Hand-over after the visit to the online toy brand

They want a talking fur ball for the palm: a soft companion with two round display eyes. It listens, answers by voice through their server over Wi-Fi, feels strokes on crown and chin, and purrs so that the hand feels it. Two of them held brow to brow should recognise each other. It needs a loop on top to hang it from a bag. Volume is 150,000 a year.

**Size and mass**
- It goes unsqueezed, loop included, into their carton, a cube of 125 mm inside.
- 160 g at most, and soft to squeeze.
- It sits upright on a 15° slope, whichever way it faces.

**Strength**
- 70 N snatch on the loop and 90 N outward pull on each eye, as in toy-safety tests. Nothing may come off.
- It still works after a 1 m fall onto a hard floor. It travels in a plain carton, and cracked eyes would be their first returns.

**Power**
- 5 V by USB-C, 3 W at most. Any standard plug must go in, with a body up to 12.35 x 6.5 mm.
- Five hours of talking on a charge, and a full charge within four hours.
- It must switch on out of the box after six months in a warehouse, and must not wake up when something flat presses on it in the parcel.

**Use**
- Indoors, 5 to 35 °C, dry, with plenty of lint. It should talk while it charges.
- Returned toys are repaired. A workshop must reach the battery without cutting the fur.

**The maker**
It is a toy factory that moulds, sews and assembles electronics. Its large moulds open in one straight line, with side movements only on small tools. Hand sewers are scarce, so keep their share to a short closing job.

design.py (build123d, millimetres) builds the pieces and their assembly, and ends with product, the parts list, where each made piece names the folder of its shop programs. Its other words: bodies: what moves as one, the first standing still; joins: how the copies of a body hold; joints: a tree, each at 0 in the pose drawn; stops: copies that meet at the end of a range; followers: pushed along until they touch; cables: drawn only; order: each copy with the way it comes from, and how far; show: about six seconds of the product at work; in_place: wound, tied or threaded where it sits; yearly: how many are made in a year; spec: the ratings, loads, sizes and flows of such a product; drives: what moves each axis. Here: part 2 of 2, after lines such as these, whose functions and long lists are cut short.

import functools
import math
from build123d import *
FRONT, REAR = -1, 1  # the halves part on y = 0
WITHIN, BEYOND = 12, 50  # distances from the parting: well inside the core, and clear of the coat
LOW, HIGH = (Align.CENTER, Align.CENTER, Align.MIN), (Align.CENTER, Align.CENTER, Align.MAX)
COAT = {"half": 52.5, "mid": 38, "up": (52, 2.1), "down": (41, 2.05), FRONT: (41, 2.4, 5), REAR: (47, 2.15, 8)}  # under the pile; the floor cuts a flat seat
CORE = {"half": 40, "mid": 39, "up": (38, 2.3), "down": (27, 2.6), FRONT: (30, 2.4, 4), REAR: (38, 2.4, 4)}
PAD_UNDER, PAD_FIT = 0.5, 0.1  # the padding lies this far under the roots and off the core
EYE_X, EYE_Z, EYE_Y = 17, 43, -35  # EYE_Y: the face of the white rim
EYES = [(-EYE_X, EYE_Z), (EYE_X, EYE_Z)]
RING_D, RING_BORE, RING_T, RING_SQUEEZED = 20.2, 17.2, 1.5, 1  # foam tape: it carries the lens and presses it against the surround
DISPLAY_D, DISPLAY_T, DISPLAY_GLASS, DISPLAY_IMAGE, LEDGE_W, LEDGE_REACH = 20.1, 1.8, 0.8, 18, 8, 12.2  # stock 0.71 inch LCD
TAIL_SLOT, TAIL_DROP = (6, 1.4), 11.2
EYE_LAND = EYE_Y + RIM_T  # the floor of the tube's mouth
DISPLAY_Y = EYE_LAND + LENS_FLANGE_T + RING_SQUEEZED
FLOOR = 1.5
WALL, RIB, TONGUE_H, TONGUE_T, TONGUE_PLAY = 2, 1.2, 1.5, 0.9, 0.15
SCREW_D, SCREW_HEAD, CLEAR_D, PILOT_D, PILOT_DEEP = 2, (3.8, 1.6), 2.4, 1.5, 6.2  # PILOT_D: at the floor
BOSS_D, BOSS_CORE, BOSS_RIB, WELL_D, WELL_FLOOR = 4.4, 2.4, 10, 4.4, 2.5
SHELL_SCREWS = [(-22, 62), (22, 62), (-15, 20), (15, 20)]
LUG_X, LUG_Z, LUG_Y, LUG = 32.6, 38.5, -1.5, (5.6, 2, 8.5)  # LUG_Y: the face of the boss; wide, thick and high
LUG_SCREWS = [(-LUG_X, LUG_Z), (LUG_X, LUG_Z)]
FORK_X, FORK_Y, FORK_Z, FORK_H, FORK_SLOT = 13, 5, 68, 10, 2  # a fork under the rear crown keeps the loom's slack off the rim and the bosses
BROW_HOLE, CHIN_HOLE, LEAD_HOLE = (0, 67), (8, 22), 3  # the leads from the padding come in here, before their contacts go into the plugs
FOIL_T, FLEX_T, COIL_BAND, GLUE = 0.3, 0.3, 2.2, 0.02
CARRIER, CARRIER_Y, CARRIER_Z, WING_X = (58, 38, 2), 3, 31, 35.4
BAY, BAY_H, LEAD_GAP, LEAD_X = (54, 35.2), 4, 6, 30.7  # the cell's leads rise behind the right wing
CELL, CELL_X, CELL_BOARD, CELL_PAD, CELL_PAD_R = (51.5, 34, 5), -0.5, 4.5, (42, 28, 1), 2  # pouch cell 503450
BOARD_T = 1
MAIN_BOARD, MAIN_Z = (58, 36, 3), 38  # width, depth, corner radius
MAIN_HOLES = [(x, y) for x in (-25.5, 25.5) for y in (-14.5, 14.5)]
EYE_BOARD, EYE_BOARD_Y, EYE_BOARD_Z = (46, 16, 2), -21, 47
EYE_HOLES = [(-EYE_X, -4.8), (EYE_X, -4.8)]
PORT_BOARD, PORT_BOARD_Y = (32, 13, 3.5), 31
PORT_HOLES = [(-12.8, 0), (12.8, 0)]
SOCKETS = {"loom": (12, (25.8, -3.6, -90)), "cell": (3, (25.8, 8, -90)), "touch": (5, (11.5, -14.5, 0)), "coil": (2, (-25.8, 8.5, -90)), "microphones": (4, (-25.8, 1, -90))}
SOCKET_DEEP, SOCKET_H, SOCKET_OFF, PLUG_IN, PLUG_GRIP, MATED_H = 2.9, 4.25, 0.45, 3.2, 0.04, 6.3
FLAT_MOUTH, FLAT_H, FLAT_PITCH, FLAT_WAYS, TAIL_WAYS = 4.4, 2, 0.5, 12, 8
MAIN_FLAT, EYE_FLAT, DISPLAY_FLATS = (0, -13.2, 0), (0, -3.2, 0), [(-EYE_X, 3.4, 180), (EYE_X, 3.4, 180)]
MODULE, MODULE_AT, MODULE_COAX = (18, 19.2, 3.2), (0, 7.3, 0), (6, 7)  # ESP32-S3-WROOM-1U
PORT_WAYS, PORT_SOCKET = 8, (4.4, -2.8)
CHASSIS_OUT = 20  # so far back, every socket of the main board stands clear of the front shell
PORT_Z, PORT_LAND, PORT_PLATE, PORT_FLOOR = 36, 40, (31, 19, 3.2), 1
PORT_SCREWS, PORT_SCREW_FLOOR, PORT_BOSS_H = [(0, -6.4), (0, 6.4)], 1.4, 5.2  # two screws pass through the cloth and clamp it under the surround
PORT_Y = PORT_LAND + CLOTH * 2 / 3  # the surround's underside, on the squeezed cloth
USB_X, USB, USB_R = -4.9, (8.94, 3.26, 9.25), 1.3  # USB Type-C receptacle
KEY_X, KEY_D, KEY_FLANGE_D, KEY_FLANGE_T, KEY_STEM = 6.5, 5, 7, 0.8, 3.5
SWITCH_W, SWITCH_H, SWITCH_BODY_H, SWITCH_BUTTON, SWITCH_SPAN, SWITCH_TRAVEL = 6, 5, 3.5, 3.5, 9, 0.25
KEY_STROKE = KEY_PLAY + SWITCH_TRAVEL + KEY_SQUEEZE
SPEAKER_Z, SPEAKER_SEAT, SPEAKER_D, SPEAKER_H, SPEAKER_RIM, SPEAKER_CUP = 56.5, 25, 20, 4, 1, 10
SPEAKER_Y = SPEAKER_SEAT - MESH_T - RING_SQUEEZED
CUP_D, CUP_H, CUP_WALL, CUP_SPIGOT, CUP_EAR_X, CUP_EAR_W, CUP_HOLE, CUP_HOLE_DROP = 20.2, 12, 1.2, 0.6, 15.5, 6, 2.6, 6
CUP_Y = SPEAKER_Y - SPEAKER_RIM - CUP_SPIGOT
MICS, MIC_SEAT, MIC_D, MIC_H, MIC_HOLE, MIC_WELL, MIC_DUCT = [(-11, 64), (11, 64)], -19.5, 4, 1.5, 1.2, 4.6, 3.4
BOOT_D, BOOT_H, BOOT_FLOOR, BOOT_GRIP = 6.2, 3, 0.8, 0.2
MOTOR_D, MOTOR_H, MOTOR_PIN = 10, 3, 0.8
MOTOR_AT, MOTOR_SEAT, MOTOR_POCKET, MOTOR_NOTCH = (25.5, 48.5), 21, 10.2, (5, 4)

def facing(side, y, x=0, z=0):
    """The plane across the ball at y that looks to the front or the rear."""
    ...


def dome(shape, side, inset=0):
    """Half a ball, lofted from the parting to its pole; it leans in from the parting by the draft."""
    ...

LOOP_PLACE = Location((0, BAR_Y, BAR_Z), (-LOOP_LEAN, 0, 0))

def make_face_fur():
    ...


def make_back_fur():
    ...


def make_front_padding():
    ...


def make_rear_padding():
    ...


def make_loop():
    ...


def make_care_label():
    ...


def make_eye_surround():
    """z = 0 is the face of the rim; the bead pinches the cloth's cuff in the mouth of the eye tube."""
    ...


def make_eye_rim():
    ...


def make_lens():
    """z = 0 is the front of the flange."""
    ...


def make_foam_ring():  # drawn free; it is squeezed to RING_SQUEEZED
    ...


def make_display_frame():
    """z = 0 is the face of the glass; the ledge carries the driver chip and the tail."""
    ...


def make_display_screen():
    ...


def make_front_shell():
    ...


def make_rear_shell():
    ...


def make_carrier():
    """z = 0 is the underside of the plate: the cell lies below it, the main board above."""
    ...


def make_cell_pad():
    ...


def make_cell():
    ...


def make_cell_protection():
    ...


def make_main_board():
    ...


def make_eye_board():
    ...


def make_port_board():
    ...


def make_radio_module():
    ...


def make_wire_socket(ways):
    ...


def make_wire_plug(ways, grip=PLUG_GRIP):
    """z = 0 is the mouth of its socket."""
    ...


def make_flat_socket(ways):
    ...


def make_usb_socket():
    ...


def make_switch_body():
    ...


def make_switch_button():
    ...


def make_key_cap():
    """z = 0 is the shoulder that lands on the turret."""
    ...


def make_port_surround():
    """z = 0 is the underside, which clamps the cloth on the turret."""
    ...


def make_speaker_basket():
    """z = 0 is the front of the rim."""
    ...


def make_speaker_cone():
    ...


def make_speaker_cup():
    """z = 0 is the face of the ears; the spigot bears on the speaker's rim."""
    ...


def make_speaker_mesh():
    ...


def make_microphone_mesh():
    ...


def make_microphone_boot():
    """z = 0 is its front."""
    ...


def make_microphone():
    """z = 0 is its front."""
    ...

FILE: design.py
def make_motor_case():
    """z = 0 is its glued face."""
    with BuildPart() as case:
        Cylinder(MOTOR_D / 2, MOTOR_H, align=LOW)
        fillet(case.edges().sort_by(Axis.Z)[-1], 0.3)
        with Locations((0, 0, 0.8)):
            Cylinder(MOTOR_D / 2 - 0.3, MOTOR_H - 1.1, align=LOW, mode=Mode.SUBTRACT)
        Cylinder(MOTOR_PIN / 2, MOTOR_H, align=LOW)
        with Locations((-MOTOR_D / 2, 0, 0)):
            Box(3.6, 3.2, 0.6, align=LOW)  # terminal tab
    return case.part


def make_motor_rotor():
    with BuildPart() as rotor:
        with BuildSketch(Plane.XY.offset(0.9)):
            Circle(MOTOR_D / 2 - 0.6)
            split(bisect_by=Plane.XZ)  # half-moon weight
            Circle(1.2)
            Circle(MOTOR_PIN / 2 + 0.03, mode=Mode.SUBTRACT)
        extrude(amount=MOTOR_H - 1.3)
    return rotor.part


@functools.cache
def ground(outside):
    """What patches are stuck to: the outside of the front padding, or the inside of the front shell."""
    return dome(COAT, FRONT, PAD_UNDER - GLUE) if outside else dome(CORE, FRONT, WALL + GLUE)


def patch_plane(outside, way):
    """The plane that touches that ground where a line from the core's middle meets it; it looks away from it."""
    hits = [(p, face.normal_at(p)) for face in ground(outside).faces() for p, _ in face.find_intersection_points(Axis((0.001, FRONT, CORE["mid"]), way))]
    point, out = max(hits, key=lambda hit: hit[0].dot(Vector(way)))
    return Plane(origin=point, x_dir=Vector(0, 1, 0).cross(out), z_dir=out if outside else -out)


# Patches: (on the padding, plane, (length, width), thickness). Electrodes and coil lie right under the coat; two toys meet brow to brow
PATCHES = {name: (outside, patch_plane(outside, way), size, thickness) for name, outside, way, size, thickness in (
    ("crown", True, (0, -14, 49), (50, 21), FOIL_T), ("chin", True, (0, -31, -22), (44, 18), FOIL_T),
    ("coil", True, (0, -35, 31.5), (35, 22), FLEX_T), ("antenna", False, (-31, -8, 15), (25, 8), FLEX_T))}


def patch(name, band=0):
    """A thin sheet that follows its ground; with a band, only a frame of that width."""
    outside, plane, size, thickness = PATCHES[name]
    under = plane.to_local_coords(ground(outside))
    over = Pos(0, 0, thickness) * under
    with BuildPart() as sheet:
        with BuildSketch():
            RectangleRounded(*size, 1 + band)
            if band:
                RectangleRounded(size[0] - 2 * band, size[1] - 2 * band, 1, mode=Mode.SUBTRACT)
        extrude(amount=WITHIN, both=True)
        add(over if outside else under, mode=Mode.INTERSECT)
        add(under if outside else over, mode=Mode.SUBTRACT)
    return sheet.part


def make_crown_foil():  # copper-nickel plated cloth tape: it conducts, takes solder, and gives with the padding
    return patch("crown")


def make_chin_foil():
    return patch("chin")


def make_antenna():
    return patch("antenna")


def make_field_coil():
    return patch("coil", COIL_BAND)


def make_screw(length):
    with BuildPart() as screw:
        Cylinder(SCREW_HEAD[0] / 2, SCREW_HEAD[1], align=LOW)
        fillet(screw.edges().sort_by(Axis.Z)[-1], 0.7)
        Cylinder(SCREW_D / 2, length, align=HIGH)
        chamfer(screw.edges().sort_by(Axis.Z)[0], 0.6)
        with Locations((0, 0, SCREW_HEAD[1])):
            for size in ((2, 0.45), (0.45, 2)):
                Box(*size, 1, align=HIGH, mode=Mode.SUBTRACT)  # cross recess
    return screw.part


def place(side, y, x=0, z=0):
    return Location(facing(side, y, x, z))


def on(board, x, y, angle=0):
    """A place on the top of a board."""
    return board * Location((x, y, BOARD_T), angle)


MAIN_PLACE, EYE_PLACE, PORT_PLACE = Location((0, CARRIER_Y, MAIN_Z)), place(REAR, EYE_BOARD_Y, 0, EYE_BOARD_Z), place(REAR, PORT_BOARD_Y, 0, PORT_Z)
CELL_PLACE = Location((CELL_X, CARRIER_Y, CARRIER_Z - CELL_PAD[2] - CELL[2]))
MOTOR_PLACE, SPEAKER_PLACE = place(FRONT, MOTOR_SEAT, *MOTOR_AT), place(REAR, SPEAKER_Y, 0, SPEAKER_Z)
MIC_PLACES = [place(REAR, MIC_SEAT + BOOT_FLOOR, *spot) for spot in MICS]
SOCKET_PLACES = {**{name: (ways, on(MAIN_PLACE, *at)) for name, (ways, at) in SOCKETS.items()}, "port": (PORT_WAYS, PORT_PLACE * Location((*PORT_SOCKET, 0), (0, 180, 0)))}
PLUG_SEAT = Pos(0, SOCKET_OFF, SOCKET_H)

if __name__ == "__main__":
    surround, rim, lens, ring, frame, screen = make_eye_surround(), make_eye_rim(), make_lens(), make_foam_ring(), make_display_frame(), make_display_screen()
    boot, microphone, microphone_mesh, tail_socket, flat_socket = make_microphone_boot(), make_microphone(), make_microphone_mesh(), make_flat_socket(TAIL_WAYS), make_flat_socket(FLAT_WAYS)
    screws = {length: make_screw(length) for length in (6, 8)}
    sockets = {ways: at * make_wire_socket(ways) for ways, at in SOCKET_PLACES.values()}
    plugs = {ways: at * PLUG_SEAT * make_wire_plug(ways) for ways, at in SOCKET_PLACES.values()}
    assembly = Compound(children=[
        Location() * make_front_shell(),  # Front shell-1
        Location() * make_rear_shell(),  # Rear shell-1
        Location() * make_face_fur(),  # Face fur-1
        Location() * make_back_fur(),  # Back fur-1
        Location() * make_front_padding(),  # Front padding-1
        Location() * make_rear_padding(),  # Rear padding-1
        LOOP_PLACE * make_loop(),  # Loop-1
        Location() * make_care_label(),  # Care label-1
        *[place(FRONT, EYE_Y, *eye) * surround for eye in EYES],  # Eye surround
        *[place(FRONT, EYE_Y, *eye) * rim for eye in EYES],  # Eye rim
        *[place(FRONT, EYE_LAND, *eye) * lens for eye in EYES],  # Lens
        *[place(FRONT, DISPLAY_Y - RING_SQUEEZED / 2, *eye) * ring for eye in EYES],  # Foam ring
        *[place(FRONT, DISPLAY_Y, *eye) * frame for eye in EYES],  # Display frame
        *[place(FRONT, DISPLAY_Y, *eye) * screen for eye in EYES],  # Display screen
        EYE_PLACE * make_eye_board(),  # Eye board-1
        *[on(EYE_PLACE, *at) * tail_socket for at in DISPLAY_FLATS],  # Tail socket
        on(EYE_PLACE, *EYE_FLAT) * flat_socket,  # Flat cable socket-1
        *[on(EYE_PLACE, *at) * screws[6] for at in EYE_HOLES],  # Screw
        *[place(FRONT, MIC_SEAT - FLOOR, *spot) * microphone_mesh for spot in MICS],  # Microphone mesh
        *[place(REAR, MIC_SEAT, *spot) * boot for spot in MICS],  # Microphone boot
        *[at * microphone for at in MIC_PLACES],  # Microphone
        Location(PATCHES["crown"][1]) * make_crown_foil(),  # Crown foil-1
        Location(PATCHES["chin"][1]) * make_chin_foil(),  # Chin foil-1
        Location((0, CARRIER_Y, CARRIER_Z)) * make_carrier(),  # Carrier-1
        CELL_PLACE * Pos(-CELL_BOARD / 2, 0, CELL[2]) * make_cell_pad(),  # Cell pad-1
        CELL_PLACE * make_cell(),  # Cell-1
        CELL_PLACE * make_cell_protection(),  # Cell protection-1
        MAIN_PLACE * make_main_board(),  # Main board-1
        on(MAIN_PLACE, *MODULE_AT) * make_radio_module(),  # Processor module-1
        on(MAIN_PLACE, *MAIN_FLAT) * flat_socket,  # Flat cable socket-2
        *[on(MAIN_PLACE, *at) * screws[6] for at in MAIN_HOLES],  # Screw
        sockets[2],  # Two-way socket-1
        sockets[3],  # Three-way socket-1
        sockets[4],  # Four-way socket-1
        sockets[5],  # Five-way socket-1
        sockets[8],  # Eight-way socket-1
        sockets[12],  # Twelve-way socket-1
        plugs[2],  # Two-way plug-1
        plugs[3],  # Three-way plug-1
        plugs[4],  # Four-way plug-1
        plugs[5],  # Five-way plug-1
        plugs[8],  # Eight-way plug-1
        plugs[12],  # Twelve-way plug-1
        Location(PATCHES["antenna"][1]) * make_antenna(),  # Antenna-1
        Location(PATCHES["coil"][1]) * make_field_coil(),  # Near-field coil-1
        MOTOR_PLACE * make_motor_case(),  # Vibration motor-1
        MOTOR_PLACE * make_motor_rotor(),  # Vibration rotor-1
        place(FRONT, SPEAKER_SEAT, 0, SPEAKER_Z) * make_speaker_mesh(),  # Speaker mesh-1
        place(FRONT, SPEAKER_Y + RING_SQUEEZED / 2, 0, SPEAKER_Z) * ring,  # Foam ring-3
        SPEAKER_PLACE * make_speaker_basket(),  # Speaker-1
        SPEAKER_PLACE * make_speaker_cone(),  # Speaker cone-1
        place(FRONT, CUP_Y, 0, SPEAKER_Z) * make_speaker_cup(),  # Speaker cup-1
        *[place(FRONT, CUP_Y - FLOOR, x, SPEAKER_Z) * screws[6] for x in (-CUP_EAR_X, CUP_EAR_X)],  # Screw
        PORT_PLACE * make_port_board(),  # Port board-1
        on(PORT_PLACE, USB_X, 0) * make_usb_socket(),  # USB socket-1
        on(PORT_PLACE, KEY_X, 0, 90) * make_switch_body(),  # Switch-1
        on(PORT_PLACE, KEY_X, 0, 90) * make_switch_button(),  # Switch button-1
        *[place(FRONT, PORT_BOARD_Y, x, PORT_Z - y) * screws[6] for x, y in PORT_HOLES],  # Screw
        place(REAR, PORT_LAND + KEY_STROKE, KEY_X, PORT_Z) * make_key_cap(),  # Key cap-1
        place(REAR, PORT_Y, 0, PORT_Z) * make_port_surround(),  # Port surround-1
        *[place(REAR, LUG_Y + LUG[1], *spot) * screws[6] for spot in LUG_SCREWS],  # Screw
        *[place(REAR, PORT_Y + PORT_SCREW_FLOOR, x, PORT_Z - y) * screws[6] for x, y in PORT_SCREWS],  # Screw
        *[place(REAR, WELL_FLOOR, *spot) * screws[8] for spot in SHELL_SCREWS],  # Shell screw
    ])

UP, DOWN, RIGHT, LEFT, BACK, FORE = (0, 0, 1), (0, 0, -1), (1, 0, 0), (-1, 0, 0), (0, 1, 0), (0, -1, 0)


def spot(at, x=0, y=0, z=0):
    return tuple((at * Pos(x, y, z)).position)


def pin(socket, number):
    """Where a wire enters its plug."""
    ways, at = SOCKET_PLACES[socket]
    return spot(at, number - (ways + 1) / 2, SOCKET_OFF, MATED_H)


def on_patch(name, x, y):
    """The solder point of a patch, on its face toward the core, and the way that its lead leaves."""
    outside, plane, _, thickness = PATCHES[name]
    line = Axis(plane.from_local_coords((x, y, 0)), plane.z_dir)
    point = min((p for face in ground(outside).faces() for p, _ in face.find_intersection_points(line)), key=lambda p: (p - line.position).length)
    way = -plane.z_dir if outside else plane.z_dir
    return tuple(point + way * (0.1 if outside else thickness + 0.1)), tuple(way)


def lead(d, colour, *way):
    return {"d": d, "finish": f"{colour} plastic", "through": [["body", list(point), list(direction)] for point, direction in way]}


def pair(n):
    return ("red", "black")[n % 2]


def flat_ways(middle, ways):
    return [middle + (n - (ways - 1) / 2) * FLAT_PITCH for n in range(ways)]


def loom(n, colour, *start):
    """Wire n of the rear shell's loom: from its start, in a bundle of three by four through the fork, to the twelve-way plug."""
    a, b, y = 0.62 * ((n - 1) % 3 - 1), 0.62 * (1.5 - (n - 1) // 3), pin("loom", n)[1]
    return lead(0.6, colour, *start, ((5 - a, FORK_Y + b, 60), UP), ((FORK_X - 1, FORK_Y + b, FORK_Z + a), RIGHT), ((17 + a, FORK_Y - 1 + b, 62), (0, -0.3, -1)),
                ((18.5, y, 53), (0.4, 0, -1)), ((23.5, y, 49.5), (1, 0, -0.3)), (pin("loom", n), DOWN))


def through_brow(x, z):
    """A lead's way from the padding's slot through the front shell, x and z off the middle of the hole."""
    return [((BROW_HOLE[0] + x, y, BROW_HOLE[1] + z), BACK) for y in (-23.5, -16)]


TAIL_Z, FLAT_Y, TAIL_END = EYE_Z - TAIL_DROP, EYE_BOARD_Y + BOARD_T + FLAT_H / 2, spot(on(EYE_PLACE, *DISPLAY_FLATS[0]), 0, 1 - FLAT_MOUTH)[2]
# Rails: VBUS 5 V 0.5 A from the USB-C socket, through its fuse and the loom to the switching charger U4
#   (input limited to 0.5 A; at most 0.5 A into the cell, paused when its thermistor reads 55 °C);
#   VBAT 3.7 V 1 A from the protected cell by the cell leads; VSYS, from port or cell, feeds amplifier, converter and regulator;
#   3.3 V 2 A from the converter U5 feeds processor, sensors, displays and motor;
#   2.8 V 0.3 A from the linear regulator U8, which the processor switches, feeds the codec's analogue side and the microphones.
# Motor: 80 mA, MOSFET Q2 with flyback diode, loom. Speaker: amplifier U3, 0.5 W at full scale, loom. Microphones: codec U2, a pair each.
# Displays: SPI and backlight by the flat cable, eye board and tails. Touch foils: processor inputs behind the surge guard U11, a lead each with a driven screen.
# Near-field coil: transceiver U7, coil pair. Antenna: coaxial lead. Key, charge light and USB data (for firmware, clamped at the socket): loom.
# Off, as shipped and after 3 s on the key: the controller U10 stops the converter, U3 and U8 stop with it, and about 20 uA flow.
#   A press switches on; 10 s on the key or a flat cell switch off, whatever the processor does.
# The flat cable, 70 long with its contacts on opposite faces, the touch leads and the loom are plugged in with the chassis CHASSIS_OUT back.
#   The loom lets the rear shell lie open on the bench beside it; its slack goes into the fork as the shells close.
CABLES = [
    *[lead(0.2, "#c8801e", ((x, DISPLAY_Y + DISPLAY_T, TAIL_Z), BACK), ((x, FLAT_Y - 4, TAIL_Z), BACK), ((x, FLAT_Y, TAIL_Z + 4), UP), ((x, FLAT_Y, TAIL_END), UP))
      for eye, _ in EYES for x in flat_ways(eye, TAIL_WAYS)],
    *[lead(0.3, "white", (spot(on(MAIN_PLACE, *MAIN_FLAT), x, 1 - FLAT_MOUTH, FLAT_H / 2), FORE), ((x, -15, MAIN_Z + 2), FORE), ((x, -16.6, MAIN_Z + 4), UP), ((x, -13, 45.5), BACK),
           ((x, -4, 45.5), BACK), ((x, 1.5, 53.5), UP), ((x, -5, 61.5), FORE), ((x, -15, 61.5), FORE), ((x, FLAT_Y, 57), DOWN),
           (spot(on(EYE_PLACE, *EYE_FLAT), x, 1 - FLAT_MOUTH, FLAT_H / 2), DOWN)) for x in flat_ways(0, FLAT_WAYS)],
    *[lead(0.8, colour, ((CELL_X + CELL[0] / 2, y, 27.5), RIGHT), ((LEAD_X, y, CARRIER_Z + CARRIER[2]), UP), ((LEAD_X + 2.6, y, 45.3), UP), ((29.8, y, 49), LEFT), (pin("cell", n), DOWN))
      for n, colour in ((1, "red"), (2, "white"), (3, "black")) for y in [pin("cell", n)[1]]],
    *[loom(n, colour, (pin("port", PORT_WAYS + 1 - n), FORE), ((x, 21.8, 41.4), UP), ((x, 18.3, 44.8), FORE), ((x, 10.5, 45), FORE), ((x, FORK_Y, 50.5), UP))
      for n, colour in enumerate(("red", "red", "yellow", "blue", "black", "green", "white", "black"), 1) for x in [pin("port", PORT_WAYS + 1 - n)[0]]],
    *[loom(9 + n, pair(n), (spot(SPEAKER_PLACE, n - 0.5, CUP_HOLE_DROP, -3.1), FORE), ((n - 0.5, CUP_Y - CUP_H - 1, SPEAKER_Z - CUP_HOLE_DROP), FORE), ((n + 1.5, FORK_Y, 54.5), (0.4, 0, 1))) for n in (0, 1)],
    *[loom(11 + n, pair(n), (spot(MOTOR_PLACE, -6.1, 1.6 * n - 0.8, 0.6), FORE), ((17.5, 12, 49 + n), (-0.5, -1, 0.2)), ((10, FORK_Y + 1, 52 + n), (-1, -0.3, 0.8))) for n in (0, 1)],
    *[lead(0.6, pair(n), (spot(at, 1.7 * n - 0.85, 0, MIC_H + 0.2), BACK), ((spot(at)[0] + 1.7 * n - 0.85, -12, 64 - n), BACK), ((-13, -5, 62 - k - n), (-1, 0.6, -0.7)),
           ((-20, pin("microphones", 2 * k + n + 1)[1], 53), (-1, 0.2, -1)), (pin("microphones", 2 * k + n + 1), DOWN)) for k, at in enumerate(MIC_PLACES) for n in (0, 1)],
    lead(0.8, "yellow", on_patch("crown", 0, -9.8), ((0, -27.5, 74), (0, -0.3, -1)), *through_brow(0, 0.6), ((6, -5, 65), (0.5, 0.6, -0.5)), ((9, -4, 57), (0, -0.4, -1)), (pin("touch", 1.5), DOWN)),
    lead(0.8, "blue", on_patch("chin", -CHIN_HOLE[0], -7.2), *[((CHIN_HOLE[0], y, CHIN_HOLE[1]), BACK) for y in (-29, -20)], ((9, -17.2, 26), UP), ((9, -17.2, 38), UP),
         ((11, -17, 52), UP), ((13, -12, 57.5), BACK), ((13, -8.5, 53), DOWN), (pin("touch", 4.5), DOWN)),
    *[lead(0.6, pair(n), on_patch("coil", x, 10), ((x, -28.5, 71), DOWN), *through_brow(x, -0.5), ((-7 + x, -5, 67), (-0.6, 1, -0.2)), ((-15, y - 5, 57), (-0.5, 0.7, -1)),
           ((-21.5, y, 50), (-1, 0.2, -0.5)), (pin("coil", n + 1), DOWN)) for n in (0, 1) for x, y in [(1.2 * n - 0.6, pin("coil", n + 1)[1])]],
    lead(0.8, "grey", on_patch("antenna", 0, 0), ((-20, -3, 50), (1, 0.8, -0.3)), ((-12, 14, 45.5), (0.6, 0.8, -0.3)), ((-2, spot(on(MAIN_PLACE, *MODULE_AT), *MODULE_COAX)[1], 43.4), RIGHT),
         (spot(on(MAIN_PLACE, *MODULE_AT), *MODULE_COAX, MODULE[2]), (1, 0, -0.5))),
]


def made(folder, material, finish, **more):
    return {"folder": folder, "material": material, "finish": finish, **more}


def bought(name, material, finish, grams, **more):
    return {"bought": name, "material": material, "finish": finish, "grams": grams, **more}


def copies(piece, *numbers):
    return [f"{piece}-{n}" for n in numbers]


def put(names, way, travel=30):
    return {"put": names, "from": list(way), "travel": travel}


WAYS = {2: "Two-way", 3: "Three-way", 4: "Four-way", 5: "Five-way", 8: "Eight-way", 12: "Twelve-way"}
SOCKET_OF, PLUG_OF = ({name: f"{WAYS[ways]} {part}-1" for name, (ways, _) in SOCKET_PLACES.items()} for part in ("socket", "plug"))
FUR, SHELL = "#dcc6ac fabric", "#ece6da plastic"
DISPLAY_NAME, CELL_NAME = "round LCD display 0.71 inch, 160 x 160, SPI, backlight 3.3 V 20 mA", "lithium polymer pouch cell 503450, 3.7 V, 1000 mAh, for charging at up to 60 °C, with protection and thermistor"
SPEAKER_NAME, MOTOR_NAME, SWITCH_NAME = "small loudspeaker 20 x 4, 8 ohm, 0.5 W", "coin vibration motor 10 x 3, 3 V, 80 mA, 12000 rpm", "tactile switch 6 x 6 x 5, surface mount, 2.6 N"

product = {
    "name": "Furry AI companion",
    "yearly": 150000,
    "pieces": {
        "Face fur": made("face_fur", "fabric", FUR),
        "Back fur": made("back_fur", "fabric", FUR),
        "Front padding": made("front_padding", "foam", "#d2ba9e foam"),
        "Rear padding": made("rear_padding", "foam", "#d2ba9e foam"),
        "Loop": made("loop", "fabric", "#ab7560 fabric"),
        "Care label": made("care_label", "fabric", "#f2eee6 fabric"),
        "Eye surround": made("eye_surround", "ABS", "#d2a78e plastic"),
        "Eye rim": made("eye_rim", "ABS", "#f6f4fc plastic"),
        "Lens": made("lens", "acrylic", "clear"),
        "Foam ring": made("foam_ring", "foam", "black foam"),
        "Front shell": made("front_shell", "ABS", SHELL),
        "Rear shell": made("rear_shell", "ABS", SHELL),
        "Carrier": made("carrier", "ABS", "dark grey plastic"),
        "Speaker cup": made("speaker_cup", "ABS", "dark grey plastic"),
        "Port surround": made("port_surround", "ABS", "#d2a78e plastic"),
        "Key cap": made("key_cap", "silicone", "#b98b72 rubber"),
        "Microphone boot": made("microphone_boot", "silicone", "black rubber"),
        "Microphone mesh": made("microphone_mesh", "fabric", "black fabric"),
        "Speaker mesh": made("speaker_mesh", "fabric", "black fabric"),
        "Cell pad": made("cell_pad", "foam", "black foam"),
        "Crown foil": made("crown_foil", "fabric", "#9a9488 fabric"),
        "Chin foil": made("chin_foil", "fabric", "#9a9488 fabric"),
        "Main board": made("main_board", "FR4", "green"),
        "Eye board": made("eye_board", "FR4", "green"),
        "Port board": made("port_board", "FR4", "green"),
        "Display frame": bought(DISPLAY_NAME, "PC", "black plastic", 0.7),
        "Display screen": bought(DISPLAY_NAME, "glass", "#7d3f1c plastic", 0.6),
        "Cell": bought(CELL_NAME, "foil pouch, lithium polymer", "silver foil", 17),
        "Cell protection": bought(CELL_NAME, "circuit board under polyimide tape", "yellow tape", 0.9),
        "Speaker": bought(SPEAKER_NAME, "zinc steel", "zinc steel", 2.4),
        "Speaker cone": bought(SPEAKER_NAME, "polyester film", "black", 0.1, flexible=True),
        "Microphone": bought("omnidirectional electret microphone, 4 mm, -38 dB, 2 V", "aluminium", "aluminium", 0.1),
        "Vibration motor": bought(MOTOR_NAME, "steel", "nickel", 0.7),
        "Vibration rotor": bought(MOTOR_NAME, "tungsten", "brass", 0.4),
        "Antenna": bought("flexible 2.4 GHz antenna 25 x 8, self-adhesive, U.FL lead", "polyimide", "black plastic", 0.3, flexible=True),
        "Near-field coil": bought("flexible 13.56 MHz frame coil 35 x 22, self-adhesive, with leads", "polyimide", "#a8641a plastic", 0.3, flexible=True),
        "Processor module": bought("ESP32-S3-WROOM-1U-N16R8 Wi-Fi module, 3.3 V", "nickel silver", "nickel", 2.3),
        "USB socket": bought("USB Type-C receptacle, upright, 16 pins, 5 V 3 A", "stainless steel", "nickel", 0.9),
        "Switch": bought(SWITCH_NAME, "PA6", "black plastic", 0.25),
        "Switch button": bought(SWITCH_NAME, "acetal (POM)", "grey plastic", 0.03),
        "Tail socket": bought("flat cable connector Hirose FH12, 8 ways, 0.5 mm", "LCP", "#e6dcc3 plastic", 0.2),
        "Flat cable socket": bought("flat cable connector Hirose FH12, 12 ways, 0.5 mm", "LCP", "#e6dcc3 plastic", 0.25),
        **{f"{word} socket": bought(f"JST SH header, upright, {ways} ways, 1 A", "PA6", "#efe7d2 plastic", round(0.04 * ways, 2)) for ways, word in WAYS.items()},
        **{f"{word} plug": bought(f"JST SH plug housing with crimp contacts, {ways} ways, 1 A", "PBT", "white plastic", round(0.03 * ways, 2)) for ways, word in WAYS.items()},
        "Screw": {"bought": "TAPPING 2x6"},
        "Shell screw": {"bought": "TAPPING 2x8"},
    },
    "bodies": {"body": ["Front shell-1"], "rotor": ["Vibration rotor-1"], "key": ["Key cap-1"], "button": ["Switch button-1"]},
    "joins": [
        ["Face fur-1", "Back fur-1", "sew"], ["Loop-1", "Back fur-1", "sew"], ["Care label-1", "Back fur-1", "sew"],
        *[[name, "Front shell-1", "snap"] for name in copies("Eye surround", 1, 2)],
        *[[name, "Front shell-1", "glue"] for name in ("Face fur-1", *copies("Display frame", 1, 2), *copies("Microphone mesh", 1, 2), "Antenna-1")],
        *[[f"{upper}-{n}", f"{lower}-{n}", "glue"] for upper, lower in (("Eye rim", "Lens"), ("Lens", "Foam ring"), ("Foam ring", "Display frame")) for n in (1, 2)],
        *[[name, "Front padding-1", "glue"] for name in ("Crown foil-1", "Chin foil-1", "Near-field coil-1")],
        *[[name, "Rear shell-1", "glue"] for name in ("Vibration motor-1", "Speaker mesh-1")],
        *[[name, "Front shell-1", "press"] for name in copies("Microphone boot", 1, 2)],
        *[[f"Microphone-{n}", f"Microphone boot-{n}", "press"] for n in (1, 2)],
        ["Cell pad-1", "Carrier-1", "glue"], ["Cell-1", "Cell pad-1", "glue"],
        ["Cell protection-1", "Cell-1", "glue"],  # welded tabs and tape, as the cell is sold
        *[[name, "Eye board-1", "solder"] for name in (*copies("Tail socket", 1, 2), "Flat cable socket-1")],
        *[[name, "Main board-1", "solder"] for name in ("Processor module-1", "Flat cable socket-2", *(SOCKET_OF[n] for n in SOCKETS))],
        *[[name, "Port board-1", "solder"] for name in ("USB socket-1", "Switch-1", SOCKET_OF["port"])],
        *[[PLUG_OF[name], SOCKET_OF[name], "press"] for name in SOCKET_PLACES],  # their friction lock, which a hand undoes
    ],
    "joints": [
        {"name": "purr", "type": "hinge", "on": "body", "moves": "rotor", "at": spot(MOTOR_PLACE, 0, 0, MOTOR_H / 2), "axis": BACK},
        {"name": "power key", "type": "slide", "on": "body", "moves": "key", "at": [KEY_X, PORT_LAND, PORT_Z], "axis": FORE, "range": [0, KEY_STROKE]},
        {"name": "switch", "type": "slide", "on": "body", "moves": "button", "at": spot(on(PORT_PLACE, KEY_X, 0), 0, 0, SWITCH_H), "axis": FORE, "range": [0, SWITCH_TRAVEL]},
    ],
    "stops": [{"joint": "power key", "at": 0, "between": ["Key cap-1", "Port surround-1"]}, {"joint": "power key", "at": KEY_STROKE, "between": ["Key cap-1", "Rear shell-1"]}],
    "followers": [{"joint": "switch", "between": ["Switch button-1", "Key cap-1"], "toward": -1}],
    "drives": [{"joint": "purr", "by": ["Vibration motor-1", "Vibration rotor-1"], "rated": 0.00003, "peak": 0.0001, "speed": 72000}],
    "cables": CABLES,
    "order": [
        put(["Front shell-1"], UP),
        put([*copies("Display frame", 1, 2), *copies("Display screen", 1, 2)], FORE), put(copies("Foam ring", 1, 2), FORE), put(copies("Lens", 1, 2), FORE), put(copies("Eye rim", 1, 2), FORE),
        put(copies("Microphone mesh", 1, 2), FORE), put(["Antenna-1"], BACK, 40),
        *[step for n in (1, 2) for step in ({"group": f"ear {n}", "steps": [put([f"Microphone boot-{n}"], BACK), put([f"Microphone-{n}"], BACK)]}, put([f"@ear {n}"], BACK))],
        put(["Front padding-1"], FORE, 45), put(["Crown foil-1"], UP, 15), put(["Chin foil-1", "Near-field coil-1"], FORE, 20),
        {"group": "eye board", "steps": [put(["Eye board-1"], BACK), put([*copies("Tail socket", 1, 2), "Flat cable socket-1"], BACK)]},
        put(["@eye board"], BACK), put(copies("Screw", 1, 2), BACK, 40),
        {"group": "main board", "steps": [put(["Main board-1"], UP), put(["Processor module-1", "Flat cable socket-2", *(SOCKET_OF[n] for n in SOCKETS)], UP)]},
        {"group": "port board", "steps": [put(["Port board-1"], BACK), put(["USB socket-1"], BACK), put(["Switch-1", "Switch button-1"], BACK), put([SOCKET_OF["port"]], FORE)]},
        {"group": "rear", "steps": [put(["Rear shell-1"], BACK), put(["Speaker mesh-1"], FORE, 40), put(["Vibration motor-1", "Vibration rotor-1"], FORE),
                                    put(["Foam ring-3"], FORE), put(["Speaker-1", "Speaker cone-1"], FORE), put(["Speaker cup-1"], FORE), put(["@port board"], FORE, 45),
                                    put(copies("Screw", 7, 8, 9, 10), FORE, 45), put([PLUG_OF["port"]], FORE, 35)]},
        # The chassis lies behind the front shell while flat cable, touch leads and loom are plugged in from above
        {"group": "chassis", "steps": [put(["Carrier-1"], UP), put(["Cell pad-1"], DOWN), put(["Cell-1", "Cell protection-1"], DOWN), put(["@main board"], UP),
                                       put(copies("Screw", 3, 4, 5, 6), UP), put([PLUG_OF["loom"], PLUG_OF["touch"]], UP)]},
        put(["@chassis"], BACK, CHASSIS_OUT), put(copies("Screw", 11, 12), BACK),
        # The other sockets stand behind the parting: with the chassis home, the short leads of antenna, microphones and coil go in, and the cell's last
        *[{"put": [PLUG_OF[name]], "path": [[0, 0, 6], [0, 20, 0]]} for name in ("microphones", "coil", "cell")],
        put(["@rear"], BACK, 40), put(copies("Shell screw", 1, 2, 3, 4), BACK, 50), put(["Rear padding-1"], BACK, 50),
        # The panels and the label are machine-sewn inside out, turned and pulled over the padding; the gap underneath is ladder-stitched
        # For repair that stitch is unpicked and the port surround unscrewed: the back panel then rolls forward off the four shell screws
        put(["Face fur-1"], FORE, 50), put(["Back fur-1"], BACK, 55), put(["Care label-1"], DOWN, 10),
        {"put": ["Loop-1"], "in_place": "threaded"},  # it is threaded and tacked on the bare shell, and drawn out through the coat here
        put(copies("Eye surround", 1, 2), FORE), put(["Key cap-1"], BACK), put(["Port surround-1"], BACK), put(copies("Screw", 13, 14), BACK),
    ],
    "show": [{"move": {"power key": KEY_STROKE}, "seconds": 0.8}, {"move": {"power key": 0}, "seconds": 0.4}, {"light": True, "seconds": 1},
             {"move": {"purr": 3600}, "seconds": 4, "steady": True}],
    "spec": {"size": [110, None, 100], "grams": 140,
             "volts": 5, "watts": 3, "run_hours": 5,  # talking, at 180 mA
             "loads": [{"on": "Loop-1", "newtons": 70, "way": list(UP)}, {"on": "Eye surround-1", "newtons": 90, "way": list(FORE)}]},
}
